**Kick-off: six-axis palletizing robot arm with carton gripper**

Our customers build packing and palletizing lines. They want an arm that they can bolt into their own machines, with a gripper for cartons ready fitted. Some will take the gripper off and mount their own tool. We plan 1,200 a year, in the middle price range: cost counts, but a stopped line costs the user more.

**Work**
- Payload 50 kg including the tool, with its centre of gravity up to 150 mm in front of the tool face and 100 mm off its axis.
- Reach of at least 1.85 m from the column's axis to the wrist centre, and a full turn about the column, so that pallets can stand anywhere.
- At least 150 degrees/s on the three main axes and 200 on the wrist axes.
- Ten cartons a minute over two shifts. The arm is fully stretched for at most a quarter of each cycle.
- Repeatability 0.2 mm at the tool face.

**Cartons**
- Closed and smooth, up to 20 kg, with tops from 350 x 250 mm. They stand tight against each other on the pallet.
- A carton must stay in the gripper at an emergency stop or a power cut.

**Interfaces**
- Tool face to ISO 9409-1-80-6-M8.
- Floor fixing with M20 anchors. The base with its sockets stays within 650 mm square.
- The controller has its own cabinet. Supply is 200 V three-phase, 4 kW, and air at 6 bar.

**Surroundings and safety**
- Dusty halls at 0 to 40 °C; IP54.
- Mechanical stops on the three main axes that hold at full load and full speed, in line with ISO 10218-1.

**Handling and service**
- Not over 650 kg, so that a common forklift can set it down.
- A fitter must be able to change any one motor on site without taking another axis apart.

Processes and suppliers are open.

# The design

**What the load does to each axis**

I start with the links. A shoulder 145 mm ahead of the column, a lower arm of 870 mm, an elbow offset of 210 mm and a forearm of 1,025 mm give 145 + 870 + √(210² + 1025²) = 2,061 mm to the wrist centre. The wrist adds 175 mm to the tool face.

For a first estimate I allow 85 kg for the lower arm, 115 for the elbow, 35 for the forearm and 30 for the wrist. Fully stretched, with the load 325 mm beyond the wrist centre, J2 holds 9.81 x (85 x 0.4 + 115 x 0.94 + 35 x 1.47 + 30 x 1.92 + 50 x 2.24) = 3.56 kN m. J3 holds about 1.27 kN m. Turning J1 moves about 665 kg m².

At the wrist, the load's lever about J5 is √(325² + 100²) = 340 mm, so it asks 167 N m, and the wrist's own weight about 15 more. J4 sees much the same. J6 needs 50 x 9.81 x 0.1 = 49 N m.

**Where the motors go**

Three motors in the wrist would be simplest, but they weigh 3 x 4.3 = 12.9 kg and would add 12.9 x 9.81 x 1.05 = 133 N m to J3, which has nothing to spare. I put them behind the elbow and lead J5 and J6 through the forearm on two nested shafts.

The lower arm stands on one side only. A fork would need a second bearing in line at J2 and J3, while cycloidal reducers bring their own angular contact pairs. A spring balancer would relieve J2, but it would stand where the arm leans back, so J2 carries its load by motor alone.

| Axis | Motor, rated/peak N m | Ratio | Joint, rated/peak N m | Motor rpm at full speed |
|---|---|---|---|---|
| J1 | 18.6 / 45 | 122.5 | 1,891 / 4,575 | 3,675 |
| J2 | 28.4 / 71 | 120 | 2,896 / 7,242 | 3,560 |
| J3 | 11.5 / 28.7 | 120 | 1,173 / 2,927 | 3,560 |
| J4 | 3.18 / 9.5 | 97.4 | 263 / 786 | 4,057 |
| J5 | 3.18 / 9.5 | 80 | 216 / 646 | 3,333 |
| J6 | 3.18 / 9.5 | 60.7 | 150 / 449 | 3,643 |

J1 reaches 180 degrees/s in 3.14 x 665 / 4,575 = 0.46 s, so half a turn takes about 1.5 s. J2 and J3 exceed their rated torque when they hold the full load fully stretched. Their peaks cover it, and the reducers are rated at 3,720 and 1,600 N m, but the motors rely on the rest of the cycle to cool.

**A full turn, with cables**

The harness crosses J1 through a hollow reducer. A coil round the column would have to bend a 30 mm trunk on 7.5 diameters, or 225 mm, and the base has a radius of 196 mm inside at most. So the leads run loose up a 52 mm tube. The encoder cable allows 400 degrees/m and so needs 180 / 400 = 0.45 m free, while the clamps themselves take up 28 mm. The leads therefore get 480 mm from clamp to clamp, which leaves 452 mm to twist: 180 / 0.452 = 398 degrees/m. With 455 mm it would be 422. The air hose allows only 200, so it gets 925 mm, about 902 of them free, in a loop over a slippery sheet.

A fixed stop would cost part of the turn: a 35 mm pin against a 28 mm block at 202 mm radius loses about 18 degrees. Instead the turret's pin tips a lever from one side to the other, and the stop comes 2 degrees beyond each end. At peak torque the pin sees 4,575 / 0.202 = 22.6 kN. On a lever of about 60 mm that is some 325 MPa, just under the 345 MPa yield of S355. J3 has thin steel cups under its buffers, which fold in an overrun.

**Inside the forearm and wrist**

The inner rod, 15.875 mm thick, would whirl at about 2,400 rpm by itself and turns at up to 1,950. A PTFE ring at mid-span ties it to the 25.4 mm tube, and the pair whirls at over 4,000. Over 40 K the aluminium forearm outgrows the steel shafts by 855 x 11e-6 x 40 = 0.4 mm, so the shafts are located at the wrist and their rear bearings float on wave springs.

J5 turns through a mitre pair and a 40 to 1 reducer in one cheek. J6 goes on through a cross shaft and a shaft slanted by 30 degrees to a reducer behind the tool flange. Backlash in J5's bevels counts for little: 0.16 / 30 / 40 x 175 = 0.02 mm at the tool face.

Eight M8 screws at 30 kN hold J5's carrier by friction: 8 x 30,000 x 0.044 x 0.1 = 1,056 N m against 646. J6's six sit on a radius of 17 mm and hold only 306 N m against 449, so two diamond pins share that joint.

**Castings and the rest**

At 1,200 a year I sand-cast the large bodies over cores and mill only seats and faces. The base is grey iron, where weight does no harm. Turret and lower arm are ductile iron; the arm is a box with walls of about 10 mm, open only at two core holes, and J2's peak bends it with about 23 MPa. Elbow, forearm and wrist are A356 aluminium, used as cast. The forearm sees about 11 MPa at rest where its cone ends, against 85 MPa yield.

The reducer cover, the motor bases and the cable tube are turned. Gears are case-hardened 16MnCr5, hobbed or, for the bevels, milled. Brackets are laser-cut sheet. Motors, reducers, bearings, seals, sockets and pneumatics are bought.

**Gripping tight-packed cartons**

Side clamps need gaps between cartons, and there are none. Fifteen vacuum cups of 50 mm spread over 318 x 184 mm, which fits the smallest top. They hold 15 x 66 = 990 N against a carton's 196. A 1 mm restrictor in each stem keeps an open cup from emptying the rest. The suction valve is open without current, so the vacuum stays on at a stop as long as there is air.

**Putting it together, and changing a motor**

The turret goes onto the base with the J1 reducer in it, then the lower arm, then the elbow. Forearm and wrist are built on a bench and slide into the elbow. The bench-tested harness goes down through the cable tube once the motors are on; the base's covers and the tool follow.

The three wrist wheels grow inward from the motor face. J4's pinion therefore passes J5's wheel with 60.75 - 19.5 - 40.5 = 0.75 mm to spare, and each motor comes out with its pinion. The arm must be propped first, since the brake leaves with the motor.

**Check against the brief**

- Payload: the wrist axes hold it within their rated torque. Fully stretched, J2 and J3 hold it only within their peak torque, so their heating over the cycle is to be tested.
- Reach: met, 2,061 mm against 1,850. Full turn: met by the joint and its stop; the life of the encoder cables and the hose is to be tested, since both ends of the turn twist them almost to their limit.
- Speed: met by the axes themselves, 178 degrees/s or more on the main axes and 250 or more on the wrist. With a 20 kg carton at full reach, the cups hold J1 to 1.9 rad/s, or 109 degrees/s. That misses the 150 asked: the gripper needs more grip, or the buyer must be asked whether it will do.
- Ten cartons a minute: to be tested; a half turn takes 1.5 s empty but, at the 1.9 rad/s and 3.2 rad/s² that the cups allow with a 20 kg carton at full reach, 3.14 / 1.9 + 1.9 / 3.2 = 2.2 s, so the two take 3.7 s of the 6. For two shifts, the life of gears and bearings and the castings' fatigue are to be worked out.
- Repeatability: to be tested. The gears stay unground after hardening, so their distortion remains, and the backlash of J1's spur gears alone gives 0.16 / 105 / 35 x 2,236 = 0.1 mm at the stretched tool face. If the sum of it is too much, they must be ground and set closer.
- Cartons: met by the cup forces at rest. A full-speed swing at full reach would drag a 20 kg carton sideways with 20 x 3.14² x 2.06 = 406 N. At a friction of 0.5, which is to be tested, the cups hold (990 - 196) x 0.5 = 397 N, so the controller limits J1's speed and acceleration with a carton to half that pull, which costs cycle time: at full reach, 1.9 rad/s and 3.2 rad/s² give 20 x 2.06 x √(1.9⁴ + 3.2²) = 199 N. J2 and J3 can drag it too, so their limits, and the tipping of tall cartons, must still be calculated. Emergency stop and power cut: missed, since without air pressure only the ejectors' non-return valves keep the vacuum. The closing brakes may also pull harder on the carton than that limit, which is to be tested. An air tank behind a non-return valve must feed the ejectors until the carton is supported, through a valve that shuts while the vacuum is high enough: running steadily, they would use 2 x 135 l/min, or 270 l of tank a minute between 6 and 5 bar. Its size depends on the cartons' leakage, which is to be measured.
- Tool face: met, six M8 on an 80 mm circle round a 50 mm bore. M20 anchors: met, eight 22 mm holes. Base: met, about 561 x 480 mm with sockets, within 650.
- Supply: the motors are wound for 200 V, and the ejectors need 5 of the 6 bar; lifting the stretched load at full speed takes J2 alone 3,560 x 3.1 = 11 kW, so the controller must limit or buffer the draw to 4 kW, and the cycle's average is to be tested.
- IP54 and 0 to 40 °C: to be tested.
- Stops: missed. J2's polyurethane buffers are not sized for an overrun at full speed. J1's pin takes up an estimated 2.3 kJ or more, while the stretched, loaded arm brings ½ x 665 x 3.14² = 3.3 kJ. J3's cups take an estimated 500 J of about 700. All three stops and the castings behind them must be sized for the full-speed energy plus the motors' push; until then, the arm may run only with everyone out of its reach, since a speed limit can fail together with the control.
- Mass: met by estimate, 557 kg of 650 with the tool. The transport brackets for the forklift, which go on the turret's pads, aren't drawn yet.
- Motor change: met, with the arm propped.
- Cost: not costed; suppliers' prices for 1,200 a year are needed.

The model that follows doesn't have the air tank with its valves, stops of that strength or the transport brackets yet; all three must be added before its release.

design.py (build123d, millimetres) builds the pieces and their assembly, and ends with product, the parts list, where each made piece names the folder of its shop programs. Its other words: bodies: what moves as one, the first standing still; joins: how the copies of a body hold; joints: a tree, each at 0 in the pose drawn; stops: copies that meet at the end of a range; couples: gears, screws, belts and cables; followers: pushed along until they touch; cables: drawn only; order: each copy with the way it comes from, and how far; show: about six seconds of the product at work; stands: false if it is held, hung or bolted down; mounted: what a wall, door or bench holds; pushed: stays until it is moved on; yearly: how many are made in a year; spec: the ratings, loads, sizes and flows of such a product; drives: what moves each axis; tools: tool points with their payload; harnesses: wires and cables with their ends, holds and runs, cut to length; tolerances: datums, sizes and fits that matter, by piece. Part 1 of 5:

FILE: design.py
import math
from functools import cache
from typing import NamedTuple

from build123d import *


# ---- Skeleton
SHOULDER_X, SHOULDER_Z = 145, 540
LOWER_ARM = 870
ELBOW_OFFSET = 210
FOREARM = 1025
WRIST_LENGTH = 175

POSE = {"J1": -90, "J2": -49.5, "J3": -40.5, "J4": 0, "J5": 101, "J6": 0}
RANGE = {"J1": (-180, 180), "J2": (-90, 135), "J3": (-80, 206), "J4": (-360, 360), "J5": (-125, 125), "J6": (-360, 360)}
SPEED = {"J1": 180, "J2": 178, "J3": 178, "J4": 250, "J5": 250, "J6": 360}

BASE = Rot(0, 0, -POSE["J1"])
TURRET = Location()
LOWER = Pos(SHOULDER_X, 0, SHOULDER_Z) * Rot(0, POSE["J2"] - 90, 0)
ELBOW = LOWER * Pos(LOWER_ARM, 0, 0) * Rot(0, 90 - POSE["J3"], 0)
FORE = ELBOW * Pos(0, 0, ELBOW_OFFSET)
HEAD = FORE * Pos(FOREARM, 0, 0)
WRIST = HEAD * Rot(0, POSE["J5"], 0)
TOOL = WRIST * Pos(WRIST_LENGTH, 0, 0) * Rot(0, -90, 0)

# ---- Shop sizes
STOCK = 3  # on cast faces that are machined
DRAFT = 1.5  # the small fillets in the patterns' inside corners are not drawn
FACE_DRAFT = ((-90, 2.5), (0, 4.5), (90, 2.5))  # height from the parting, and stock, on a machined face that lies along the pull
LEAD = 0.5  # lead-in chamfer
PLAY = 0.04  # off the diameter of a pilot
PRESS = 0.03  # on the diameter of a shaft that is pressed in
BEARING_FIT = 0.006  # k5, on a shaft that carries ball bearings
SEAT = {28: 27.988, 32: 31.988, 52: 51.977, 78: 77.965}  # for fixed outer rings: M6 in steel; N6 and P6 in aluminium, which still grip 40 K warmer
SLIDING_SEAT = {32: 32.01, 37: 37.01}  # H6, for outer rings that float
HUB = {12: 11.98, 25: 24.98}  # ground bores of the gears on such shafts, since the bearings pass over the gears' seats
GAP = 0.3  # between the fixed and the turning parts of a bought unit
PITCH = {3: 0.5, 4: 0.7, 5: 0.8, 6: 1, 8: 1.25, 10: 1.5, 12: 1.75, 16: 2}
CLEAR = {3: 3.4, 4: 4.5, 5: 5.5, 6: 6.6, 8: 9, 10: 11, 12: 13.5, 16: 17.5, 20: 22}
CAP_HEAD = {3: (5.5, 2.5), 4: (7, 3), 5: (8.5, 4), 6: (10, 5), 8: (13, 6), 10: (16, 8), 12: (18, 10), 16: (24, 14)}  # ISO 4762: head, key
BUTTON_HEAD = {5: (9.5, 2.75, 3), 6: (10.5, 3.3, 4), 8: (14, 4.4, 5)}  # ISO 7380: head, height, key
COUNTERBORE = {5: 10, 6: 11, 8: 14, 10: 18, 12: 20, 16: 26}
KEY = {12: (4, 1.5), 19: (6, 2.5), 24: (8, 3), 25: (5, 1.1), 35: (10, 3)}  # DIN 6885, by shaft: width, height above it
LOW_KEY = {25: 3}  # height of the flat key that the tube's wall can take
KEY_ROOM = 0.3
UP, DOWN = (Align.CENTER, Align.CENTER, Align.MIN), (Align.CENTER, Align.CENTER, Align.MAX)


# ---- Planes and patterns
def at_x(x, way=1, y=0, z=0):
    return Plane((x, y, z), x_dir=(0, 1, 0), z_dir=(way, 0, 0))


def at_y(y, way=1, x=0, z=0):
    return Plane((x, y, z), x_dir=(1, 0, 0), z_dir=(0, way, 0))


def at_z(z, way=1, x=0, y=0):
    return Plane((x, y, z), x_dir=(1, 0, 0), z_dir=(0, 0, way))


def polar(r, degrees):
    return r * math.cos(math.radians(degrees)), r * math.sin(math.radians(degrees))


def ring(d, count, start=None):
    """Spots on a bolt circle; they straddle the x axis unless a start angle is given."""
    return [polar(d / 2, (180 / count if start is None else start) + k * 360 / count) for k in range(count)]


def corners(x, y):
    return [(x, y), (-x, y), (-x, -y), (x, -y)]


def mirrored(points):
    """An outline that is symmetric about the x axis, from its upper half."""
    return [*points, *((x, -y) for x, y in reversed(points) if y)]


def on_draft(x, z, facing, y):
    """The plane at y on a cast wall that passes (x, z) at the parting y = 0 and faces that angle."""
    (u, v), slope = polar(1, facing), math.tan(math.radians(DRAFT))
    return Plane((x - u * slope * abs(y), y, z - v * slope * abs(y)), x_dir=(-v, 0, u), z_dir=(u, math.copysign(slope, y), v))


MIDDLE = [(0, 0)]


# ---- Machined features. Each stands on a plane whose z points out of the metal.
class Flat(NamedTuple):
    plane: Plane
    size: object  # a diameter, or length and width
    hole: float = 0  # diameter in the middle that holds no metal
    high: float = 8  # room that is cleared above the face
    corner: float = 10


class Bore(NamedTuple):
    plane: Plane
    d: float
    depth: float
    cored: float = 0
    lead: float = LEAD


class Groove(NamedTuple):
    """In the wall of a bore; the plane is its upper side."""
    plane: Plane
    d: float
    width: float


class Holes(NamedTuple):
    plane: Plane
    spots: list
    d: float
    depth: float
    kind: str = "drill"  # drill, tap, ream or seat (flat-bottomed)
    through: bool = False
    pitch: float = 0


def tapped(plane, spots, size, depth, through=False):
    return Holes(plane, spots, size, depth, "tap", through, PITCH[size])


def clearance(plane, spots, size, depth):
    return Holes(plane, spots, CLEAR[size], depth, "drill", True)


def seats(plane, spots, d, high=5):
    """Spot faces or counterbores whose floors lie in the plane."""
    return Holes(plane.offset(high), spots, d, high, "seat")


def grease_port(plane, depth):
    """M10 x 1 for a DIN 906 taper plug."""
    return Holes(plane, MIDDLE, 10, depth, "tap", True, 1)


def zero_hole(plane):
    """One on each side of a joint: at the axis' zero, gauge pins in the two lie against one straightedge."""
    return Holes(plane, MIDDLE, 5, 7, "ream")


def machine(features):
    for feature in features.values():
        if isinstance(feature, Flat):
            extrude(disc(feature.size, feature.plane) if not isinstance(feature.size, tuple) else
                    outline(corners(feature.size[0] / 2, feature.size[1] / 2), feature.corner, feature.plane), feature.high, dir=feature.plane.z_dir, mode=Mode.SUBTRACT)
        elif isinstance(feature, Bore):
            r, lead = feature.d / 2, feature.lead
            mouth = [(r, -lead), (r + lead, 0)] if lead else [(r, 0)]
            turned([(0, -feature.depth), (r, -feature.depth), *mouth, (0, 0)], feature.plane, Mode.SUBTRACT)
        elif isinstance(feature, Groove):
            extrude(disc(feature.d, feature.plane), feature.width, dir=-feature.plane.z_dir, mode=Mode.SUBTRACT)
        else:
            with Locations(feature.plane), Locations(*feature.spots):
                Cylinder(feature.d / 2, feature.depth, align=DOWN, mode=Mode.SUBTRACT)


# ---- Sketches and bodies
def outline(points, radius=0, plane=Plane.XY):
    turn = sum(a[0] * b[1] - a[1] * b[0] for a, b in zip(points, [*points[1:], points[0]]))
    with BuildSketch(plane) as sketch:
        Polygon(*(points if turn > 0 else points[::-1]), align=None)
        if radius:
            fillet(sketch.vertices(), radius)
    return sketch.sketch


def disc(d, plane=Plane.XY):
    with BuildSketch(plane) as sketch:
        Circle(d / 2)
    return sketch.sketch


def box(x0, x1, y0, y1):
    return [(x0, y0), (x1, y0), (x1, y1), (x0, y1)]


def turned(profile, plane=Plane.XY, mode=Mode.ADD, blend=0):
    """Revolves (radius, height) points about the plane's z axis; blend rounds the corners off the axis."""
    with BuildSketch(Plane(plane.origin, x_dir=plane.x_dir, z_dir=-plane.y_dir)) as section:
        add(outline([point[:2] for point in profile]))
        for r, z, *own in profile:
            if r and (radius := own[0] if own else blend):
                fillet(section.vertices().sort_by_distance((r, z, 0))[0], radius)
    revolve(section.sketch.faces(), Axis(plane.origin, plane.z_dir), mode=mode)


def drafted(points, radius, near, far):
    """A cast block with this outline in x and z at the parting y = 0, reaching to y = -near and y = far."""
    for way, length in ((-1, near), (1, far)):
        if length:
            extrude(outline([(x, -way * z) for x, z in points], radius, at_y(0, way)), length, taper=DRAFT)


def steps(start, *lands):
    """Profile points along (diameter, end) lands, from the height start upward."""
    points = []
    for d, end in lands:
        points += [(d / 2, start), (d / 2, end)]
        start = end
    return points


def section(outside, inside=None):
    """The closed profile of a turned piece, with a lead-in on every square outer edge from 12 mm across."""
    points = [*outside, *reversed(inside or [(0, outside[0][1]), (0, outside[-1][1])])]
    profile = []
    for before, point, after in zip([points[-1], *points], points, [*points[1:], points[0]]):
        a, b = Vector(*point) - Vector(*before), Vector(*after) - Vector(*point)
        if point[0] > 5.9 and a.normalized().cross(b.normalized()).Z > 0.999 and abs(a.X * a.Y) < 1e-9 and min(a.length, b.length) > 2.4 * LEAD:
            profile += [tuple(Vector(*point) + way.normalized() * LEAD)[:2] for way in (-a, b)]
        else:
            profile.append(point)
    return profile


def rod(d, z0, z1, mode=Mode.ADD, spots=MIDDLE):
    with Locations(*((x, y, z0) for x, y in spots)):
        Cylinder(d / 2, z1 - z0, align=UP, mode=mode)


def hub_keyway(shaft, z0, z1):
    width, high = KEY[shaft]
    extrude(outline(box(0, shaft / 2 + high + KEY_ROOM, -width / 2, width / 2), 0, at_z(z0)), z1 - z0, mode=Mode.SUBTRACT)


class Keyseat(NamedTuple):
    shaft: int
    middle: float
    length: float

    @property
    def floor(self):
        width, high = KEY[self.shaft]
        return Plane((self.shaft / 2 + high - LOW_KEY.get(self.shaft, width), 0, self.middle), x_dir=(0, 0, 1), z_dir=(1, 0, 0))


def slot(length, width, plane=Plane.XY):
    with BuildSketch(plane) as sketch:
        SlotOverall(length, width)
    return sketch.sketch


def keyseat(seat):
    extrude(slot(seat.length, KEY[seat.shaft][0], seat.floor), KEY[seat.shaft][0], mode=Mode.SUBTRACT)


# ---- Teeth: 20 degree involute. They are case-hardened and stay unground
PRESSURE_ANGLE = 20
BACKLASH = 0.08  # off each tooth


def half_tooth(module, teeth, r):
    """Half the angle that a tooth spans at the radius r."""
    pressure = math.radians(PRESSURE_ANGLE)
    roll = math.acos(min(1, module * teeth / 2 * math.cos(pressure) / r))
    return math.degrees((math.pi / 2 - BACKLASH / module) / teeth + math.tan(pressure) - pressure - math.tan(roll) + roll)


class Spur(NamedTuple):
    module: float
    teeth: int
    start: float
    end: float

    @property
    def tip(self):
        return self.module * (self.teeth + 2)


def spur_teeth(gear):
    """Cuts the gaps; a tooth stands on the x axis."""
    m, teeth = gear.module, gear.teeth
    flank = [polar(r, 180 / teeth - half_tooth(m, teeth, r)) for r in (m * (teeth / 2 + k) for k in (-0.95, 0, 1.2))]
    other = [(x, -y) for x, y in flank]
    with BuildPart() as gap:
        with BuildSketch(at_z(gear.start)):
            with BuildLine():
                ThreePointArc(*flank)
                ThreePointArc(*other)
                ThreePointArc(flank[0], (m * (teeth / 2 - 1.25), 0), other[0])
                Line(flank[-1], other[-1])
            make_face()
        extrude(amount=gear.end - gear.start)
    with PolarLocations(0, teeth, 180 / teeth):
        add(gap.part, mode=Mode.SUBTRACT)


BEVEL_MODULE, BEVEL_TIP, BEVEL_ROOT = 2.5, 0.8, -1.05


class Bevel(NamedTuple):
    """The cones' apex is the origin, and the gear lies along +z."""
    teeth: int
    cone: float
    toe: float

    def heel(self, height):
        """Radius and z on the back cone, so many modules above the pitch circle."""
        r, (out, back) = BEVEL_MODULE * self.teeth / 2, polar(height * BEVEL_MODULE, self.cone)
        return r + out, r / math.tan(math.radians(self.cone)) - back

    def flank(self, z):
        """Five points, from root to tip, of one flank of the gap on the x axis, in the plane at z."""
        stretch, points = 1 / math.cos(math.radians(self.cone)), []
        for height in (BEVEL_ROOT, -0.5, 0, 0.5, BEVEL_TIP + 0.1):
            r, deep = self.heel(height)
            half = half_tooth(BEVEL_MODULE, self.teeth * stretch, BEVEL_MODULE * (self.teeth * stretch / 2 + height)) * stretch
            points.append(polar(r * z / deep, 180 / self.teeth - half))
        return points

    def blank(self, *lands):
        """The outside of the turned blank: face cone, back cone, then the lands of hub or shaft."""
        tip, back = self.heel(BEVEL_TIP), self.heel(-1.6)
        return [(tip[0] * self.toe / tip[1], self.toe), tip, back, *steps(back[1], *lands)]


def bevel_teeth(gear):
    with BuildPart() as gap:
        for z in (gear.toe - 1, gear.heel(-1.5)[1]):
            flank = gear.flank(z)
            other = [(x, -y) for x, y in flank]
            with BuildSketch(at_z(z)):
                with BuildLine():
                    Spline(*flank)
                    Spline(*other)
                    Line(flank[0], other[0])
                    Polyline(flank[-1], (1.1 * flank[-1][0], 0), other[-1])
                make_face()
        loft(ruled=True)
    with PolarLocations(0, gear.teeth, 180 / gear.teeth):
        add(gap.part, mode=Mode.SUBTRACT)


def meshing_spur(wheel, pinion, angle):
    """Where a pinion stands that meshes with a wheel at the origin, in the direction of that angle."""
    return Pos(*polar(wheel.module * (wheel.teeth + pinion.teeth) / 2, angle)) * Rot(0, 0, angle + 180 + (180 + angle * wheel.teeth) / pinion.teeth)


def meshing_bevel(mate, teeth, place):
    """Turns a bevel gear about its axis until it meshes with the like gear that stands at mate."""
    a, b = Plane(mate), Plane(place)
    toward_b, toward_a = (v.z_dir - u.z_dir * v.z_dir.dot(u.z_dir) for u, v in ((a, b), (b, a)))
    spin = math.degrees(math.atan2(toward_b.cross(a.x_dir).dot(a.z_dir), toward_b.dot(a.x_dir)))
    return Plane(b.origin, x_dir=toward_a, z_dir=b.z_dir).location * Rot(0, 0, 180 / teeth - spin)


# ---- Servo motors. The mounting face is z = 0, the shaft points to -z and the sockets to +x.
class Motor(NamedTuple):
    name: str
    side: float
    pilot: float
    circle: float
    screw: int
    flange: float
    shaft: int
    reach: float
    stator: float  # z where each section ends
    brake: float
    encoder: float
    rated: float  # N m
    peak: float
    kg: float
    seal: tuple = None  # in the pilot of a motor that faces the grease with no motor base between

    @property
    def spots(self):
        return ring(self.circle, 4)

    @property
    def power_socket(self):
        return at_x(self.side / 2 + 14, z=(self.stator + self.brake) / 2)

    @property
    def encoder_socket(self):
        return at_x(self.cap / 2 + 12, z=(self.brake + self.encoder) / 2)

    @property
    def plug(self):
        return {180: 40, 130: 23, 80: 17}[self.side]

    @property
    def cap(self):
        return min(self.side - 10, 120)


MOTOR_PILOT = 6
J1_MOTOR = Motor("AC servo motor 200 V 2.9 kW at 1500 rpm, wound for 4000 rpm, 24 V brake, absolute encoder, FKM oil seal", 180, 114.3, 200, 12, 18, 35, 50, 140, 205, 255, 18.6, 45, 19, (35, 47, 5))
J2_MOTOR = Motor("AC servo motor 200 V 4.4 kW at 1500 rpm, wound for 4000 rpm, 24 V brake, absolute encoder", 180, 114.3, 200, 12, 18, 35, 79, 160, 225, 275, 28.4, 71, 23.5)
J3_MOTOR = Motor("AC servo motor 200 V 1.8 kW at 1500 rpm, wound for 4000 rpm, 24 V brake, absolute encoder", 130, 110, 145, 8, 12, 24, 58, 120, 170, 210, 11.5, 28.7, 11)
WRIST_MOTOR = Motor("AC servo motor 200 V 1 kW at 3000 rpm, wound for 5000 rpm, 24 V brake, absolute encoder, FKM oil seal", 80, 70, 90, 6, 8, 19, 40, 112, 152, 184, 3.18, 9.5, 4.3, (19, 30, 5))


# ---- Cycloidal reducers. The carrier's face is z = 0, and the unit lies along +z.
class Reducer(NamedTuple):
    name: str
    ratio: int
    flange: float  # diameters
    body: float
    carrier: float
    front: float  # z of the case flange's two faces, and of the far end
    back: float
    length: float
    case_spots: list
    case_screw: int
    carrier_spots: list
    carrier_screw: int
    thread: float  # depth of the carrier's threads; 0 if its screws pass through it
    sleeve: float  # diameter of the input, or of the room for a pinion
    groove: float  # z of the O-ring on the case
    kg: float


def between_cranks(d):
    return [polar(d / 2, post + step) for post in (60, 180, 300) for step in (-20, 0, 20)]


J1_GEAR = Reducer("hollow cycloidal reducer, 35 to 1, 1960 N m", 35, 325, 275, 230, 57, 85, 115, ring(300, 16), 12, ring(190, 9), 16, 30, 110, 93, 50)
J2_GEAR = Reducer("cycloidal reducer, 40 pins, three cranks, 3720 N m", 40, 295, 250, 220, 32, 62, 125, ring(273, 16), 12, between_cranks(184), 16, 32, 40, 72, 44)
J3_GEAR = Reducer("cycloidal reducer, 40 pins, three cranks, 1600 N m", 40, 238, 200, 172, 28, 54, 104, ring(220, 12), 10, between_cranks(144), 12, 25, 34, 63, 22)
J4_GEAR = Reducer("hollow cycloidal reducer, 41 to 1, 265 N m, bore sealed by an FKM oil seal", 41, 190, 150, 130, 14, 32, 90, ring(172, 12), 8, ring(104, 8), 8, 0, 68, 40, 10)
J5_GEAR = Reducer("cycloidal reducer, 40 to 1, 245 N m", 40, 172, 136, 108, 30, 42, 58, ring(156, 12), 6, [*corners(*polar(44, 45)), *corners(*polar(44, 75))], 8, 0, 40, 22, 6.3)
J6_GEAR = Reducer("cycloidal reducer, 31 to 1, 160 N m", 31, 118, 92, 78, 12, 22, 44, ring(106, 12), 5, ring(34, 6), 8, 15, 36, 28, 2.3)
REDUCERS = {"J1": J1_GEAR, "J2": J2_GEAR, "J3": J3_GEAR, "J4": J4_GEAR, "J5": J5_GEAR, "J6": J6_GEAR}
J1_INPUT_END, J4_INPUT_END = 121, 102
J4_BORE_SEAL, J4_BORE_SEAL_Z = (45, 55, 7), 12  # between carrier and input; it keeps the grease out of the forearm
J1_INPUT_SPOTS, J4_INPUT_SPOTS = ring(94, 6), ring(54, 6)
J1_WAY_CIRCLE, J4_WAY_CIRCLE = 208, 112
GREASE_WAYS = {J1_GEAR.name: (ring(J1_WAY_CIRCLE, 9, 0), 10), J4_GEAR.name: (ring(J4_WAY_CIRCLE, 8, 0), 6)}
J5_SPIGOT = 66
BOLT_SINK = 8  # counterbores in a carrier whose screws pass through
CORD, GROOVE_DEPTH, GROOVE_WIDTH = 2, 1.5, 2.65  # O-rings, squeezed 25%
# Liquid gasket closes the faces of the reducers' carriers, the J4 wheel, the cross shaft housing, the gear cover and the sole cover, and the plugs' threads. It is not drawn
J5_COVER_GROOVE, SPIGOT_LENGTH = 50, 10
DOWEL, DOWEL_SLIP, J6_DOWELS = (8, 16), 8.02, ring(60, 2, 30)  # friction alone would not carry J6's peak torque
# The carriers of J5 and J6 are centred by their pilots, so their dowels have diamond heads: the lands bear along the circle, and the holes' radius is free to stray
DIAMOND_LAND = 0.3  # in diameters
# J5's eight screws have 3 d of thread in the casting, which strips at 47 kN against their 30. They hold 1050 N m by friction, and a dowel keeps the zero
J5_DOWEL, J5_DOWEL_SLIP, J5_DOWELS = (10, 24), 10.02, [polar(44, 20)]
CONTACT_WASHER = (5.3, 10, 1)  # DIN 6798, as tightened

# ---- Harness sizes that the castings take up
BUNDLE, TRUNK = 46, 30
SADDLE_SHEET, SADDLE_WIDTH, SADDLE_FOOT = 1.52, 26, 22


def saddle_spots(d):
    return [(-d / 2 - 13, 0), (d / 2 + 13, 0)]


# ---- Base. Its front is +x, and the connector box is at the back.
FOOT, FOOT_HIGH, FOOT_CORNER = 480, 34, 45
DRUM, DRUM_TOP, WELL = 356, 244, 336
DECK_TOP, DECK_UNDER = 165, 140
BOX_FACE, BOX_WIDTH, BOX_TOP = -286, 260, 168
ANCHORS = corners(210, 168) + corners(168, 210)  # for M20
PANEL = Plane((BOX_FACE, 0, 87), x_dir=(0, -1, 0), z_dir=(-1, 0, 0))
PANEL_SIZE, PANEL_SHEET, PANEL_WINDOW = (246, 150), 6.35, (206, 118)
PANEL_SPOTS = [*corners(114, 66), (14, 66), (14, -66)]
BASE_SADDLE = Plane((-174, 0, 57), x_dir=(0, 1, 0), z_dir=(0, 0, -1))  # low and far back, so that the leads rise to the cable tube in one wide bend
BASE_CLIP = Plane(BASE_SADDLE.location * Pos(-50, 4))  # it starts the air hose's loop
TUBE_SEAL, TUBE_SEAL_Z = (70, 90, 10), 146  # it goes in from below, in sight, once the turret is screwed on
SEAL_GROOVE, SEAL_RING = Groove(at_z(TUBE_SEAL_Z - 2.2, -1), 91.6, 2.2), (2.8, 2)  # type SB 90
BASE_EARTH = at_z(DECK_UNDER, -1, -100, 80)
SOLE_COVER, SOLE_SHEET, SOLE_RECESS, SOLE_SPOTS = 440, 2.28, at_z(8, -1), ring(418, 12)
GLIDE_SHEET = 2  # it lines the sole cover, under the air hose's loop
J1_DRAIN = at_x(176, z=152)  # grease that is pumped in at the turret's top passes the reducer and leaves here
WELL_PLUG, WELL_PORT = (14, 1.5, 10), Plane(Rot(0, 0, 147) * at_x(DRUM / 2 + 0.5, z=233).location)  # a look into the well shows whether the reducer's main seal is dry
# J1's stop is a lever that a pin on the turret tips over from one cheek to the other, so that it stops 2 degrees beyond each end of a whole turn.
# The lever's square head then sits in a milled step, and meets the pin with an upright face.
# The pin bears the drive's 23 kN elastically. In an overrun it bends at 42 to 70 kN, takes up 2.3 kJ at least, and is renewed
STOP_RADIUS, STOP_PIN, OVERTRAVEL = 202, 35, 7
STOP_PIVOT = Plane((-192.5, 0, 188), x_dir=(0, 0, 1), z_dir=(-1, 0, 0))
STOP_FACE = STOP_PIN / 2 + OVERTRAVEL  # beside the pivot
LEVER_SHEET, LEVER_HUB, LEVER_WIDTH, LEVER_HEAD, LEVER_TILT = 19.05, 35, 20, 28, 45
CHEEK_TOP, CHEEK_GAP, CHEEK_STEP = 224, 82, STOP_PIVOT.origin.Z + STOP_FACE
PIVOT_SHOULDER, PIVOT_THREAD, PIVOT_HEAD, PIVOT_SUNK = (20, 30), (16, 22), (30, 14), 10.5  # ISO 7379; its shoulder seats in a bore
BASE_CUTS = {
    "sole": Flat(at_z(0, -1, x=-27), (580, 520), high=6.5),
    "sole cover's recess": Bore(at_z(0, -1), SOLE_COVER + 4, SOLE_RECESS.origin.Z, 390, 0.3),
    "sole cover's threads": tapped(SOLE_RECESS, SOLE_SPOTS, 5, 12),
    "carrier screw seats": seats(at_z(DECK_UNDER, -1), J1_GEAR.carrier_spots, COUNTERBORE[16]),
    "earth seat": seats(BASE_EARTH, MIDDLE, COUNTERBORE[16]),
    "earth thread": tapped(BASE_EARTH, MIDDLE, 5, 11),
    "saddle threads": tapped(BASE_SADDLE, saddle_spots(TRUNK), 6, 14),
    "clip thread": tapped(BASE_CLIP, MIDDLE, 6, 14),
    "seal seat": Bore(at_z(DECK_UNDER - STOCK, -1), TUBE_SEAL[1], TUBE_SEAL_Z + TUBE_SEAL[2] - DECK_UNDER + STOCK, 66, 1),
    "snap ring groove": SEAL_GROOVE,
    "carrier pilot": Bore(at_z(DECK_TOP + 5), J1_GEAR.carrier, 5, 66),
    "steps in the cheeks": Flat(at_z(CHEEK_STEP, x=-204), (46, 2 * (STOP_FACE + LEVER_HEAD)), high=CHEEK_TOP - CHEEK_STEP + 1, corner=9.5),
    "carrier screw holes": clearance(at_z(DECK_TOP + 5), J1_GEAR.carrier_spots, 16, 34),
    "anchor seats": seats(at_z(FOOT_HIGH - 2), ANCHORS, 40, 3),
    "anchor holes": clearance(at_z(0, -1), ANCHORS, 20, FOOT_HIGH),
    "panel face": Flat(PANEL, (290, 200), high=9),
    "panel threads": tapped(PANEL, PANEL_SPOTS, 5, 12),
    "stop lever's seat": seats(STOP_PIVOT, MIDDLE, LEVER_HUB + 3),
    "pivot's bore": Holes(STOP_PIVOT, MIDDLE, PIVOT_SHOULDER[0], PIVOT_SUNK, "seat"),
    "pivot's thread": tapped(STOP_PIVOT.offset(-PIVOT_SUNK), MIDDLE, PIVOT_THREAD[0], PIVOT_THREAD[1] + 1, True),
    "well port": Holes(WELL_PORT, MIDDLE, WELL_PLUG[0], 12, "tap", True, WELL_PLUG[1]),
    "drain way": Holes(at_z(DECK_TOP, x=J1_WAY_CIRCLE / 2), MIDDLE, 14, 18, "seat"),
    "drain port seat": seats(J1_DRAIN, MIDDLE, 18, 7),
    "drain's cross way": Holes(J1_DRAIN, MIDDLE, 9, 68, through=True),
    "drain port": grease_port(J1_DRAIN, 12),
    "J1 zero hole": zero_hole(at_x(179.5, z=200)),
}


@cache
def base_blank():
    with BuildPart() as cheeks:
        extrude(outline(box(-217, -125, -105, 105), 8, at_z(160)), CHEEK_TOP - 160, taper=DRAFT)
        fillet(cheeks.edges().group_by(Axis.Z)[-1], 3)
        for back, floor in ((STOP_PIVOT.origin.X + STOCK, 160), (-DRUM / 2 + 10, CHEEK_STEP - STOCK)):
            extrude(outline(box(-240, back, -CHEEK_GAP / 2, CHEEK_GAP / 2), 4, at_z(CHEEK_TOP, -1)), CHEEK_TOP - floor, taper=DRAFT, mode=Mode.SUBTRACT)
    with BuildPart() as blank:
        extrude(outline(corners(FOOT / 2, FOOT / 2), FOOT_CORNER, at_z(-STOCK)), FOOT_HIGH + STOCK, taper=DRAFT)
        fillet(blank.edges().group_by(Axis.Z)[-1], 5)
        extrude(outline(box(BOX_FACE - 6, -100, -BOX_WIDTH / 2, BOX_WIDTH / 2), 8, at_z(-STOCK)), BOX_TOP + STOCK, taper=DRAFT)
        turned([(0, 20), (226, 20), (226, FOOT_HIGH), (209, FOOT_HIGH, 12), (182, 125, 120), (DRUM / 2, DRUM_TOP, 3), (0, DRUM_TOP)])
        for angle in (45, 135, 225, 315):  # ribs between the anchors
            loft([outline(box(170, end, -half, half), 4, at_z(z).rotated((0, 0, angle))) for z, end, half in ((28, 300, 9), (125, 180, 7))])
        add(cheeks.part)
        extrude(outline(box(STOP_PIVOT.origin.X - 4, -160, -12, 12), 4, at_z(160)), 40, taper=DRAFT)  # boss for the stop lever
        turned([(0, DECK_TOP + 5), (WELL / 2 - 3, DECK_TOP + 5, 8), (WELL / 2, DRUM_TOP + 1), (0, DRUM_TOP + 1)], mode=Mode.SUBTRACT)
        extrude(outline(box(-175, -158.5, -18, 18), 4, at_z(DECK_TOP)), 39, taper=DRAFT)  # and for its pivot's thread
    return blank.part


@cache
def base_core():
    with BuildPart() as core:
        extrude(outline(corners(PANEL_WINDOW[0] / 2, PANEL_WINDOW[1] / 2), 14, PANEL.offset(40)), -205)
        turned([(0, -40), (196, -40), (197, -STOCK), (194, 25), (166, DECK_UNDER - STOCK, 12), (39, DECK_UNDER - STOCK), (37, 200), (0, 200)])
        extrude(outline(box(-60, 40, -13, 13), 6, BASE_SADDLE), -95, taper=-DRAFT, mode=Mode.SUBTRACT)  # boss for the saddle and the clip
    return core.part


def make_base():
    with BuildPart() as base:
        add(base_blank())
        add(base_core(), mode=Mode.SUBTRACT)
        machine(BASE_CUTS)
    return base.part


def make_sole_cover(sheet=SOLE_SHEET):
    with BuildPart() as cover:
        rod(SOLE_COVER, 0, sheet)
        rod(CLEAR[5], 0, sheet, Mode.SUBTRACT, SOLE_SPOTS)
    return cover.part


STOP_LEVER_CUTS = {"pivot hole": Holes(at_z(LEVER_SHEET), MIDDLE, PIVOT_SHOULDER[0] + 0.5, LEVER_SHEET, through=True)}  # its play lets the head find both faces of the step


def make_stop_lever():
    reach = (STOP_FACE + LEVER_HEAD / 2) / math.sin(math.radians(LEVER_TILT))
    with BuildPart() as lever:
        with BuildSketch() as sketch:
            Circle(LEVER_HUB / 2)
            Rectangle(reach, LEVER_WIDTH, align=(Align.MIN, Align.CENTER))
            with Locations((reach, 0)):
                Rectangle(LEVER_HEAD, LEVER_HEAD, rotation=LEVER_TILT)
            for points, radius in zip(sketch.vertices().filter_by(lambda v: v.X > 0).group_by(Axis.X), (10, 2, 1, 8)):  # root, throat, ears and tip
                fillet([sketch.vertices().sort_by_distance(v)[0] for v in points], radius)
        extrude(amount=LEVER_SHEET)
        machine(STOP_LEVER_CUTS)
    return lever.part


# ---- Turret
DISC, DISC_UNDER, DISC_TOP, BLOCK_BACK = 380, DECK_TOP + J1_GEAR.back, 342, -231
CENTRE_GEAR, J1_PINION = Spur(2.5, 84, -3, 22), Spur(2.5, 24, -70, -45)
J1_CENTRES = CENTRE_GEAR.module * (CENTRE_GEAR.teeth + J1_PINION.teeth) / 2
J1_PAD = at_z(355, x=-J1_CENTRES)
ARM_INNER, ARM_OUTER = -112, -232  # y of the lower arm's two sides
J2_FACE, J2_WEB, MOTOR_BASE_Y = ARM_INNER + J2_GEAR.back, 28, 38
J2_BASE, J2_SPIGOT, J2_BASE_THICK, J2_BASE_SPOTS = 262, 218, 20, ring(240, 8)
BARREL = 330
PAD_FACE, PAD_Z, PAD_X = 185, 285, (-127, 88)  # pads for the transport brackets
SHELF = at_z(346, x=-152, y=-135)
BRACKET_SPOTS, POST_SPOT = [(-24, 17), (-24, -15)], (25, 0)
TURRET_SADDLE = on_draft(38, 390, 180, 125)
BLOCK_SADDLE = on_draft(BLOCK_BACK, 309, 180, 58)
FRONT_STOP = on_draft(214, 278, 42.5, -135)
PIN_UNDER, PIN_ROOT, PIN_TOP, PIN_BOSS = CHEEK_TOP + 4, 294, 346, 232  # the stop pin is free to bend up to its root
PIN_SCREW = at_x(PIN_BOSS, z=332)
LUG_TOP, LUG_SPOTS = on_draft(197, 745, 90, -10), [(-20, 0), (20, 0)]  # two screws keep the threads for a J2 limit switch clean
LUG_HALF = 24
J1_PORTS = [at_z(DISC_TOP - 1, x=-25, y=98), at_x(BLOCK_BACK + 2, -1, 14, 334)]


def shoulder(y, way=1):
    return at_y(y, way, SHOULDER_X, SHOULDER_Z)


TURRET_CUTS = {
    "J1 case face": Flat(at_z(DISC_UNDER, -1), 362, 260),
    "J1 case pilot": Bore(at_z(DISC_UNDER, -1), J1_GEAR.body, 35, 266, 1),
    "J1 case threads": tapped(at_z(DISC_UNDER, -1), J1_GEAR.case_spots, 12, 20),
    "cable tube seat": Bore(at_z(318, -1), 72, 17, 58, 0),
    "room for the stop pin": Flat(at_z(PIN_ROOT, -1, STOP_RADIUS + 9), (58, 110), high=PIN_ROOT - DISC_UNDER, corner=9.5),
    "stop pin's socket": Bore(at_z(PIN_ROOT, -1, STOP_RADIUS), STOP_PIN, PIN_TOP - PIN_ROOT, lead=1),
    "set screw's thread": tapped(PIN_SCREW, MIDDLE, 8, 13.5, True),
    "J1 motor face": Flat(J1_PAD, (216, 216)),
    "J1 motor pilot": Bore(J1_PAD, J1_MOTOR.pilot, MOTOR_PILOT + 1),
    "J1 pinion room": Bore(J1_PAD.offset(-MOTOR_PILOT - 1), 72, 30, 0, 0),
    "J1 motor threads": tapped(J1_PAD, J1_MOTOR.spots, 12, 22),
    "shelf": Flat(SHELF, (172, 76)),
    "shelf threads": tapped(SHELF, [*BRACKET_SPOTS, POST_SPOT], 8, 18),
    **{f"grease port seat {n}": seats(port, MIDDLE, 18, 6) for n, port in enumerate(J1_PORTS, 1)},
    **{f"grease way {n}": Holes(port, MIDDLE, 9, depth, through=True) for n, (port, depth) in enumerate(zip(J1_PORTS, (26, 66)), 1)},
    **{f"grease port {n}": grease_port(port, 12) for n, port in enumerate(J1_PORTS, 1)},
    "J2 carrier pilot": Bore(shoulder(J2_FACE - 6, -1), J2_GEAR.carrier, 6, 56),
    "J2 carrier screw holes": clearance(shoulder(J2_FACE - 6, -1), J2_GEAR.carrier_spots, 16, J2_WEB + 10),
    "J2 carrier screw seats": seats(shoulder(J2_FACE + J2_WEB), J2_GEAR.carrier_spots, COUNTERBORE[16], 9),
    "motor base face": Flat(shoulder(MOTOR_BASE_Y), 274, 205, 4),
    "motor base pilot": Bore(shoulder(MOTOR_BASE_Y), J2_SPIGOT, SPIGOT_LENGTH + 1, 212, 1),
    "motor base threads": tapped(shoulder(MOTOR_BASE_Y), J2_BASE_SPOTS, 10, 20),
    **{f"transport pad {way * x}": Flat(at_y(way * PAD_FACE, way, x, PAD_Z), (56, 76), high=4) for x in PAD_X for way in (-1, 1)},
    **{f"transport threads {way}": tapped(at_y(way * PAD_FACE, way, 0, PAD_Z), [(x, 0) for x in PAD_X], 12, 20) for way in (-1, 1)},
    "saddle threads": tapped(TURRET_SADDLE, saddle_spots(TRUNK), 6, 15, True),
    "block saddle threads": tapped(BLOCK_SADDLE, saddle_spots(BUNDLE), 6, 14),
    "buffer thread": tapped(FRONT_STOP, MIDDLE, 8, 26),
    "lug threads": tapped(LUG_TOP, LUG_SPOTS, 6, 12),
    "J1 zero hole": zero_hole(at_x(PIN_BOSS, z=318)),
    "J2 zero hole": zero_hole(at_x(SHOULDER_X + 164, y=-40, z=SHOULDER_Z)),
}


@cache
def turret_blank():
    with BuildPart() as blank:
        turned([(0, 240), (150, 240), (DISC / 2, 254, 4), (DISC / 2, DISC_TOP + 3, 14), (0, DISC_TOP + 3)])
        extrude(outline([(0, 244.5), (200, 248.2), (200, DISC_TOP - 3), (0, DISC_TOP + 2), (-200, DISC_TOP - 3), (-200, 248.2)], 0, at_x(-200)), 400, mode=Mode.INTERSECT)  # draft on the disc
        drafted(box(BLOCK_BACK, -43, 262, 360), 8, 95, 95)  # block under the J1 motor
        drafted(box(-204, -102, 304, 352), 8, 166, 0)  # shelf for the harness bracket and the rear stop
        for x in PAD_X:
            drafted(box(x - 23, x + 23, PAD_Z - 32, PAD_Z + 33), 9, PAD_FACE + STOCK, PAD_FACE + STOCK)
        turned([(0, -106), (BARREL / 2 - 4, -106, 3), (BARREL / 2, 0), (BARREL / 2 - 1, 14, 14), (132, MOTOR_BASE_Y + STOCK), (0, MOTOR_BASE_Y + STOCK)], shoulder(0))
        drafted([(46, 325), (165, 285), (205, 285), (232, 345), (268, 450), (46, 450)], 10, 88, 30)  # leg
        drafted([(130, 256), (234.2, 256), (190.2, 304), (130, 304)], 6, 160, 0)  # lug for the front stop
        drafted(box(170, PIN_BOSS, PIN_ROOT - 4, PIN_TOP + 14), 4, 44, 44)  # boss for J1's stop pin
        drafted(box(38, 58, 325, 432), 6, 0, 150)  # rib for the saddle
        drafted([(150, 680), (244, 650), (235, 745), (159, 745)], 8, LUG_HALF, LUG_HALF)  # lug on top of the barrel
        turned([(0, -107), (152, -107), (150.5, J2_FACE - 6, 5), (30, J2_FACE - 6), (29, J2_FACE + 12), (0, J2_FACE + 12)], shoulder(0), Mode.SUBTRACT)
    return blank.part


@cache
def turret_core():
    with BuildPart() as core:
        turned([(0, 196), (134, 200), (134, 282, 3), (164, 284, 10), (164, 318, 10), (31, 320), (31, 372), (0, 373)])
        turned([(0, -75), (30.5, -75), (30.5, J2_FACE + J2_WEB + STOCK), (143, J2_FACE + J2_WEB + STOCK, 10), (143, 8, 10), (106, 10, 3), (106.5, MOTOR_BASE_Y + STOCK), (105, 80), (0, 80)], shoulder(0))
        drafted([(68, 296), (170, 296), (170, 361), (213, 361), (226, 402), (145, 376), (68, 400)], 8, 64, 8)  # hollow leg
        drafted(box(-200, -120, 280.5, 326), 8, 56, 56)
    return core.part


def make_turret():
    with BuildPart() as turret:
        add(turret_blank())
        add(turret_core(), mode=Mode.SUBTRACT)
        machine(TURRET_CUTS)
    return turret.part


# ---- Lower arm. J2 is the y axis, and the arm lies along x.
SHOULDER_HUB, ELBOW_HUB, FRONT_FLANK, REAR_FLANK = 346, 262, -93, 112
ARM_MIDDLE = (FRONT_FLANK + REAR_FLANK) / 2
ARM_PARTING, ARM_WALL, ARM_TAPER = -130, 10, 4
ARM_HOLLOW = box(152, 745, -92, 92)  # its sides are straight, so the flanks thicken toward the hubs that feed them
CHAFE_SHEET, CHAFE_SIZE = 3, (196, 160)
CHAFE_PLACES = [at_y(ARM_OUTER, -1, x, ARM_MIDDLE) for x in (204, 561)]
CHAFE_SPOTS, CHAFE_SADDLES = corners(90, 52), (0, -78)
ARM_SADDLES = [Plane(place.from_local_coords((x, 0)), x_dir=(0, 0, 1), z_dir=(0, -1, 0)) for place, x in zip(CHAFE_PLACES, CHAFE_SADDLES)]
DISH, DISH_END, DISH_DEPTH = 286, 100, 8  # in the shoulder hub's outer face
ARM_PORTS = [at_y(ARM_OUTER + DISH_DEPTH + 2, -1, -72, -20), at_y(ARM_OUTER + 2, -1, LOWER_ARM + 70)]
ARM_EARTH = at_y(ARM_OUTER + 1.5, -1, 385, -40)
LOWER_ARM_CUTS = {
    "gate": Flat(at_x(2 - SHOULDER_HUB / 2, -1, ARM_PARTING), (72, 72)),
    "J2 case face": Flat(at_y(ARM_INNER), 320, 235, 4),
    "J2 case pilot": Bore(at_y(ARM_INNER), J2_GEAR.body, 66, 240, 1),
    "J2 case threads": tapped(at_y(ARM_INNER), J2_GEAR.case_spots, 12, 24),
    "J3 case face": Flat(at_y(ARM_INNER, 1, LOWER_ARM), 262, 185, 4),
    "J3 case pilot": Bore(at_y(ARM_INNER, 1, LOWER_ARM), J3_GEAR.body, 54, 190, 1),
    "J3 case threads": tapped(at_y(ARM_INNER, 1, LOWER_ARM), J3_GEAR.case_spots, 10, 22),
    **{f"grease port seat {n}": seats(port, MIDDLE, 18, 3) for n, port in enumerate(ARM_PORTS, 1)},
    **{f"grease port {n}": grease_port(port, 13) for n, port in enumerate(ARM_PORTS, 1)},
    **{f"chafing plate threads {n}": tapped(place, CHAFE_SPOTS, 5, ARM_WALL + 1, True) for n, place in enumerate(CHAFE_PLACES, 1)},
    **{f"saddle threads {n}": tapped(place, saddle_spots(BUNDLE), 6, ARM_WALL + 1, True) for n, place in enumerate(ARM_SADDLES, 1)},
    "earth seat": seats(ARM_EARTH, MIDDLE, COUNTERBORE[16], 3),
    "earth thread": tapped(ARM_EARTH, MIDDLE, 5, ARM_WALL, True),
    "J2 zero hole": zero_hole(at_z(-172, -1, y=-145)),
    "J3 zero hole": zero_hole(at_z(130, 1, LOWER_ARM, -145)),
}


def arm_outline(plane):
    with BuildSketch(plane) as sketch:
        Circle(SHOULDER_HUB / 2)
        with Locations((0, ARM_MIDDLE)):
            Rectangle(LOWER_ARM, REAR_FLANK - FRONT_FLANK, align=(Align.MIN, Align.CENTER))
        with Locations((LOWER_ARM, 0)):
            Circle(ELBOW_HUB / 2)
        for corner, radius in (((146, FRONT_FLANK), 150), ((132, REAR_FLANK), 400), ((778, FRONT_FLANK), 450), ((802, REAR_FLANK), 600)):
            fillet(sketch.vertices().sort_by_distance((*corner, 0))[0], radius)
    return sketch.sketch


@cache
def lower_arm_blank():
    with BuildPart() as blank:
        extrude(arm_outline(at_y(ARM_PARTING, -1)), ARM_PARTING - ARM_OUTER, taper=ARM_TAPER)
        extrude(-arm_outline(at_y(ARM_PARTING, -1)).face(), ARM_INNER - STOCK - ARM_PARTING, taper=ARM_TAPER)
        fillet(blank.faces().sort_by(Axis.Y)[0].edges(), 20)
        fillet(blank.faces().sort_by(Axis.Y)[-1].edges(), 6)
        with BuildSketch(at_y(ARM_OUTER)) as dish:
            Circle(DISH / 2)
            with Locations((DISH_END + DISH / 2, 0)):
                Rectangle(DISH, DISH, mode=Mode.SUBTRACT)
            fillet([v for v in dish.vertices() if v.X > 0], 25)
        extrude(amount=DISH_DEPTH, taper=25, mode=Mode.SUBTRACT)
        for x, gear in ((0, J2_GEAR), (LOWER_ARM, J3_GEAR)):
            turned([(0, ARM_PARTING), (gear.flange / 2 + 3, ARM_PARTING), (gear.flange / 2 + 1, ARM_INNER + STOCK), (0, ARM_INNER + STOCK)], at_y(0, 1, x))
    return blank.part


@cache
def lower_arm_core():
    with BuildPart() as core:
        extrude(outline(ARM_HOLLOW, 16, at_y(ARM_INNER - STOCK - ARM_WALL, -1, z=ARM_MIDDLE)), ARM_INNER - STOCK - ARM_OUTER - 2 * ARM_WALL, taper=ARM_TAPER)
        fillet([edge for face in core.faces().filter_by(Axis.Y) for edge in face.edges()], 8)
        for x in (300, 600):  # core holes
            turned([(0, ARM_PARTING), (36, ARM_PARTING), (34, -75), (0, -75)], at_y(0, 1, x, ARM_MIDDLE))
        for x, gear, room in ((0, J2_GEAR, 138), (LOWER_ARM, J3_GEAR, 110)):
            r = gear.body / 2 - STOCK
            turned([(0, ARM_OUTER + ARM_WALL), (room, ARM_OUTER + ARM_WALL, 5), (room + 2, -166, 10), (r, -148), (r, ARM_INNER + STOCK), (r - 2, -60), (0, -60)], at_y(0, 1, x))
        extrude(outline(box(-DISH, DISH_END + ARM_WALL, -DISH, DISH), 0, at_y(ARM_OUTER + ARM_WALL)), DISH_DEPTH, taper=25, mode=Mode.SUBTRACT)  # the wall follows the dish
    return core.part


def make_lower_arm():
    with BuildPart() as arm:
        add(lower_arm_blank())
        add(lower_arm_core(), mode=Mode.SUBTRACT)
        machine(LOWER_ARM_CUTS)
    return arm.part


# ---- Elbow housing. J3 is the y axis, and the forearm points along x.
J3_FACE, J3_WEB = ARM_INNER + J3_GEAR.back, 25
J3_BASE, J3_SPIGOT, J3_BASE_THICK, J3_BASE_SPOTS = 200, 170, 18, ring(185, 8)
CASE_BACK, CASE_WALL, NOSE, NOSE_FACE = 55, 12, 200, 240
# The wheels grow from the motors' face inward, so that each motor's pinion passes the wheels in front of its own
WHEEL_MODULE, WHEEL_TEETH, PINION_TEETH = 1.5, {"J4": 57, "J5": 52, "J6": 47}, {"J4": 24, "J5": 26, "J6": 24}
WHEEL_CENTRES = {axis: WHEEL_MODULE * (teeth + PINION_TEETH[axis]) / 2 for axis, teeth in WHEEL_TEETH.items()}
MOTOR_ANGLE = {"J4": 90, "J5": 210, "J6": 330}  # about the forearm's axis, seen from behind
MOTOR_SPOT = {axis: polar(WHEEL_CENTRES[axis], angle) for axis, angle in MOTOR_ANGLE.items()}
MOTOR_PADS = {axis: at_x(CASE_BACK, -1, y, ELBOW_OFFSET - down) for axis, (y, down) in MOTOR_SPOT.items()}
GUARD_PAD = at_z(ELBOW_OFFSET + 105, x=148)
GUARD_SPOTS = corners(48, 38)
GUARD_SADDLE = Plane(GUARD_PAD.from_local_coords((18, 0)), x_dir=(0, 1, 0), z_dir=(0, 0, 1))
HORN_ANGLE, HORN_APEX, HORN_SIDE, HORN_BACK, HORN_END = 24, 226, 82, 304, -240  # it stands in the sector that the lower arm never enters
NECK_NEAR, NECK_FAR, NECK_WEB = 107, 34, (-26, 4)  # the neck deepens from the hub, and props the horn to just short of the lower arm
HORN = Plane((0, HORN_END, 0), x_dir=(math.cos(math.radians(HORN_ANGLE)), 0, math.sin(math.radians(HORN_ANGLE))), z_dir=(0, -1, 0))
HORN_SPOTS = [(268, -9), (268, 13)]
HORN_FLANKS = {-1: -90 - RANGE["J3"][0], 1: 270 - RANGE["J3"][1]}  # parallel to the lower arm at the two ends of its travel
HORN_FOOT = {-1: 52, 1: 72}  # how far a flared foot runs along each flank
HORN_RELIEF = 210  # cored round the J4 reducer
HORN_CLIPS = [at_y(NECK_FAR, 1, 234, 94), at_y(NECK_FAR, 1, 212, 80)]
OUTLET_PAD, OUTLET_SPOTS = at_y(97, 1, 82, 250), [(0, 28), (0, 46)]


def along_horn(side, length, spread=0):
    """A point on one flank, so far from the apex; spread moves both flanks outward."""
    middle, half = (HORN_FLANKS[1] + HORN_FLANKS[-1]) / 2, math.radians(HORN_FLANKS[1] - HORN_FLANKS[-1]) / 2
    legs = polar(HORN_APEX, HORN_ANGLE), polar(length, HORN_FLANKS[side]), polar(-spread / math.sin(half), middle)
    return tuple(map(sum, zip(*legs)))


def on_j4(x, way=1):
    return at_x(x, way, z=ELBOW_OFFSET)


ELBOW_STOPS = [on_draft(*along_horn(side, 37), HORN_FLANKS[side] + side * 90, -134) for side in (-1, 1)]
J4_PORTS = [at_y(way * 89, way, 156, ELBOW_OFFSET) for way in (-1, 1)]

ELBOW_CUTS = {
    "J3 carrier pilot": Bore(at_y(J3_FACE - 5, -1), J3_GEAR.carrier, 5, 46),
    "J3 carrier screw holes": clearance(at_y(J3_FACE - 5, -1), J3_GEAR.carrier_spots, 12, J3_WEB + 9),
    "horn end": Flat(HORN.shift_origin(HORN.from_local_coords((262, 0))), (74, 100), high=4),
    "horn threads": tapped(HORN, HORN_SPOTS, 8, 18),
    "motor base face": Flat(at_y(MOTOR_BASE_Y), 208, 160, 4),
    "motor base pilot": Bore(at_y(MOTOR_BASE_Y), J3_SPIGOT, MOTOR_BASE_Y - J3_FACE - J3_WEB - 5, 160, 1),
    "clamp ring's seat": Bore(at_y(J3_FACE + J3_WEB + 5), J3_SPIGOT, 5, 44, 0),
    "motor base threads": tapped(at_y(MOTOR_BASE_Y), J3_BASE_SPOTS, 6, 15),
    **{f"grease port seat {n}": seats(port, MIDDLE, 18, 6) for n, port in enumerate(J4_PORTS, 1)},
    **{f"grease port {n}": grease_port(port, 19) for n, port in enumerate(J4_PORTS, 1)},
    **{f"clip thread {n}": tapped(seat, MIDDLE, 6, 14) for n, seat in enumerate(HORN_CLIPS, 1)},
    "J4 case face": Flat(on_j4(NOSE_FACE), 204, 140, 5),
    "J4 case pilot": Bore(on_j4(NOSE_FACE), J4_GEAR.body, 60, 143, 1),
    "J4 case threads": tapped(on_j4(NOSE_FACE), J4_GEAR.case_spots, 8, 20),
    "motor face": Flat(at_x(CASE_BACK, -1, z=ELBOW_OFFSET + 2), (216, 210), high=7),
    **{f"{axis} motor pilot": Bore(pad, WRIST_MOTOR.pilot, MOTOR_PILOT + 0.5, 38) for axis, pad in MOTOR_PADS.items()},
    **{f"{axis} pinion hole": Bore(pad.offset(-MOTOR_PILOT - 0.5), 46, CASE_WALL - MOTOR_PILOT, 38, 0) for axis, pad in MOTOR_PADS.items()},
    **{f"{axis} motor threads": tapped(pad, WRIST_MOTOR.spots, 6, 14) for axis, pad in MOTOR_PADS.items()},
    "guard pad": Flat(GUARD_PAD, (150, 124)),
    "guard threads": tapped(GUARD_PAD, GUARD_SPOTS, 6, 14),
    "saddle threads": tapped(GUARD_SADDLE, saddle_spots(BUNDLE), 6, 15),
    **{f"buffer thread {n}": tapped(stop, MIDDLE, 8, 15) for n, stop in enumerate(ELBOW_STOPS, 1)},
    "outlet bracket threads": tapped(OUTLET_PAD, OUTLET_SPOTS, 6, 12.5),
    "J3 zero hole": zero_hole(at_x(-100.5, -1, -48)),
    "J4 zero hole": zero_hole(at_y(NOSE / 2, 1, NOSE_FACE - 12, ELBOW_OFFSET)),
}
GEAR_CASE = [(0, 88), (97, 76), (97, -22), (26, -135), (-26, -135), (-97, -22), (-97, 76)]  # its flanks run down into the neck


@cache
def elbow_housing_blank():
    with BuildPart() as neck:
        drafted([(58, -82), (264, 72), (264, 140), (250, 178), (196, 176), (170, 150), (60, 150), (58, 108), (-8, 99)], 8, NECK_NEAR, NECK_FAR)
        turned([(0, J3_FACE - 3), (105, J3_FACE - 3), (215, -NECK_NEAR - 1), (0, -NECK_NEAR - 1)], at_y(0), Mode.SUBTRACT)
        loft([outline([along_horn(1, 0, spread), *(along_horn(side, length + 2 * spread, spread) for side, length in HORN_FOOT.items())], 6, at_y(y, -1))
              for y, spread in ((1 - NECK_NEAR, 6), (-9 - NECK_NEAR, -4))])  # the horn's foot
        for way, floor in zip((-1, 1), NECK_WEB):  # pockets leave a web between the ribs
            extrude(outline([(x, -way * z) for x, z in ((126, 10), (198, 64), (196, 128), (100, 128), (96, 60))], 10, at_y(floor, way)), NECK_NEAR, taper=-3, mode=Mode.SUBTRACT)
    with BuildPart() as blank:
        loft([outline([(y * size, z * size) for y, z in GEAR_CASE], 14, on_j4(x)) for x, size in ((CASE_BACK - 5, 1), (98, 1), (140, 0.72))], ruled=True)
        extrude(outline(mirrored([(CASE_BACK - 4.8, 0), (CASE_BACK - STOCK, 100), (150, 100)])), 2 * ELBOW_OFFSET, mode=Mode.INTERSECT)  # draft on the motor face
        turned([(0, 70), (62, 70), (89, 108, 30), (92, 166, 20), (NOSE / 2, 182, 20), (NOSE / 2, NOSE_FACE + STOCK + 3), (0, NOSE_FACE + STOCK + 3)], on_j4(0))
        turned([(0, J3_FACE - 5), (100, J3_FACE - 5, 4), (102, 0), (100.5, MOTOR_BASE_Y + STOCK), (0, MOTOR_BASE_Y + STOCK)], at_y(0))
        add(neck.part)
        drafted(box(84, 212, ELBOW_OFFSET + 50, ELBOW_OFFSET + 109), 6, 52, 52)  # pad for the guard
        drafted([along_horn(1, 0), along_horn(-1, HORN_SIDE), polar(HORN_BACK, HORN_ANGLE + 1), along_horn(1, HORN_SIDE)], 9, STOCK - HORN_END, NECK_FAR)
    return blank.part


@cache
def elbow_housing_core():
    with BuildPart() as core:
        extrude(outline([polar(WHEEL_CENTRES[axis] + 52, -angle) for axis, angle in MOTOR_ANGLE.items()], 25.5, on_j4(CASE_BACK + CASE_WALL)), 80)
        turned([(0, 92), (50, 92), (72, 112), (72, NOSE_FACE + STOCK), (HORN_RELIEF / 2, NOSE_FACE + STOCK + 1), (HORN_RELIEF / 2, 290), (0, 293)], on_j4(0))
        for pad in MOTOR_PADS.values():
            turned([(0, -20), (20, -20), (20, 28), (0, 29)], pad)
        turned([(0, -90), (22, -90), (23, J3_FACE - 5), (23, J3_FACE + J3_WEB + STOCK), (82, J3_FACE + J3_WEB + STOCK, 4), (83, MOTOR_BASE_Y + STOCK), (81.5, 80), (0, 80)], at_y(0))
    return core.part


def make_elbow_housing():
    with BuildPart() as housing:
        add(elbow_housing_blank())
        add(elbow_housing_core(), mode=Mode.SUBTRACT)
        machine(ELBOW_CUTS)
    return housing.part


# ---- Forearm. It lies along x, which is measured from J3.
J4_FACE = NOSE_FACE + J4_GEAR.back
ROOT, ROOT_FACE, HEAD_RADIUS = 150, J4_FACE - 4, 56
J5_FACE, SLEEVE_FACE, CAP_FACE = 50, -39, 41
SLEEVE_SPIGOT, SLEEVE_SPOTS = 42, [polar(25.5, angle) for angle in (60, 120, 240, 300)]
END_CAP = (65, 8)
BEARINGS = {"6001": (12, 28, 8, 17.1), "6201": (12, 32, 10, 18.4), "6805": (25, 37, 7, 28.8), "6808": (40, 52, 7, 44.5), "6812": (60, 78, 10, 66)}  # bore, outside, width, inner ring
TUBE_BEARING = 36  # behind the wrist centre
HUB_SEAL = (40, 50, 7)
RAIL_Z, RAIL_BOSSES = 58, (515, 790)
HEAD_PORT = at_z(HEAD_RADIUS - 2, x=FOREARM, y=4)
J4_DRAIN = at_z(ROOT / 2 - 2, x=J4_FACE + 13)
FOREARM_CUTS = {
    "root face": Flat(at_x(ROOT_FACE, -1), 156, 70),
    "carrier pilot": Bore(at_x(ROOT_FACE, -1), J4_GEAR.carrier, 4, 76),
    "carrier threads": tapped(at_x(J4_FACE, -1), J4_GEAR.carrier_spots, 8, 21),
    "drain way": Holes(at_x(J4_FACE, -1, z=J4_WAY_CIRCLE / 2), MIDDLE, 10, 19),
    "cap face": Flat(at_x(FOREARM + CAP_FACE), 72, 50, 16),
    "cap bore": Bore(at_x(FOREARM + CAP_FACE), END_CAP[0], CAP_FACE + 35, 58),
    "bearing seat": Bore(at_x(FOREARM - 35), SEAT[BEARINGS["6808"][1]], 8, 42, 0.3),
    "seal seat": Bore(at_x(FOREARM - 43), HUB_SEAL[1], 8, 42, 0),
    "reducer face": Flat(at_y(J5_FACE, 1, FOREARM), 118),
    "reducer pilot": Bore(at_y(J5_FACE, 1, FOREARM), J5_SPIGOT, 32, 58),
    "reducer threads": tapped(at_y(J5_FACE, 1, FOREARM), J5_GEAR.carrier_spots, 8, 27),
    "reducer dowel holes": Holes(at_y(J5_FACE, 1, FOREARM), J5_DOWELS, J5_DOWEL_SLIP, J5_DOWEL[1] / 2 + 0.5, "ream"),
    "sleeve face": Flat(at_y(SLEEVE_FACE, -1, FOREARM), 90),
    "sleeve pilot": Bore(at_y(SLEEVE_FACE, -1, FOREARM), SLEEVE_SPIGOT, 18, 34),
    "sleeve threads": tapped(at_y(SLEEVE_FACE, -1, FOREARM), SLEEVE_SPOTS, 4, 10.5),
    "rail seats": seats(at_z(RAIL_Z), [(x, 0) for x in RAIL_BOSSES], 28, 3),
    "rear rail thread": tapped(at_z(RAIL_Z, x=RAIL_BOSSES[0]), MIDDLE, 6, 14, True),
    "front rail thread": tapped(at_z(RAIL_Z, x=RAIL_BOSSES[1]), MIDDLE, 6, 13),
    "grease port seat": seats(HEAD_PORT, MIDDLE, 18, 3),
    "grease port": grease_port(HEAD_PORT, 24),
    "drain port seat": seats(J4_DRAIN, MIDDLE, 18, 3),
    "drain port": grease_port(J4_DRAIN, 16)._replace(through=False),
    "J4 zero hole": zero_hole(at_y(ROOT / 2, 1, ROOT_FACE + 12)),
    "J5 zero hole": zero_hole(at_z(HEAD_RADIUS, 1, FOREARM, 24)),
}


@cache
def forearm_blank():
    with BuildPart() as blank:
        turned([(0, ROOT_FACE - 5), (ROOT / 2, ROOT_FACE - 5), (ROOT / 2, 375, 250), (51, 530, 400), (35.5, FOREARM - 30), (0, FOREARM - 30)], at_x(0).rotated((90, 0, 0)))
        turned([(0, SLEEVE_FACE - STOCK - 1), (34, SLEEVE_FACE - STOCK), (HEAD_RADIUS, -20, 48), (HEAD_RADIUS, J5_FACE + 5), (0, J5_FACE + 5)], at_y(0, 1, FOREARM))
        loft([outline(box(ROOT_FACE - 10, ROOT_FACE - stock, -100, 100), 0, at_z(z)) for z, stock in FACE_DRAFT], ruled=True, mode=Mode.SUBTRACT)
        loft([outline(box(FOREARM - 60, FOREARM + 60, J5_FACE + stock, 100), 0, at_z(z)) for z, stock in FACE_DRAFT], ruled=True, mode=Mode.SUBTRACT)
        for x in RAIL_BOSSES:
            turned([(0, 0), (15, 0), (12, RAIL_Z + 2), (0, RAIL_Z + 2)], at_z(0, x=x))
    return blank.part


@cache
def forearm_core():
    with BuildPart() as core:
        turned([(0, 209), (40, 210), (40, 300), (67, 308, 8), (67, 374, 240), (43, 529, 400), (29, FOREARM - 80), (22, FOREARM - 60), (22, FOREARM - 32), (29.5, FOREARM - 31),
                (29.5, FOREARM + 100), (0, FOREARM + 101)], at_x(0))
        turned([(0, -71), (18, -70), (18, 0), (30, 16), (30, 85), (0, 86)], at_y(0, 1, FOREARM))
    return core.part


def make_forearm():
    with BuildPart() as forearm:
        add(forearm_blank())
        add(forearm_core(), mode=Mode.SUBTRACT)
        machine(FOREARM_CUTS)
    return forearm.part


# ---- Wrist body and gear cover. J5 is the y axis, and J6 the x axis.
RING_FACE, CHEEK_FACE, COVER_TOP = J5_FACE + J5_GEAR.front, -66, -110
FLANGE_THICK = 21
J6_FACE = WRIST_LENGTH - FLANGE_THICK
NECK_FACE = J6_FACE - J6_GEAR.back
CHEEK_RADIUS, CHEEK_CORNER = 76, (114, 42, 16)
SLANT_ANGLE, SLANT_APEX = 30, 100  # the slanted shaft meets J5 this far from the wrist centre
SLANT_LENGTH = SLANT_APEX / math.sin(math.radians(SLANT_ANGLE))
SLANT = Plane((0, -SLANT_APEX, 0), x_dir=(*polar(1, SLANT_ANGLE - 90), 0), z_dir=(*polar(1, SLANT_ANGLE), 0))
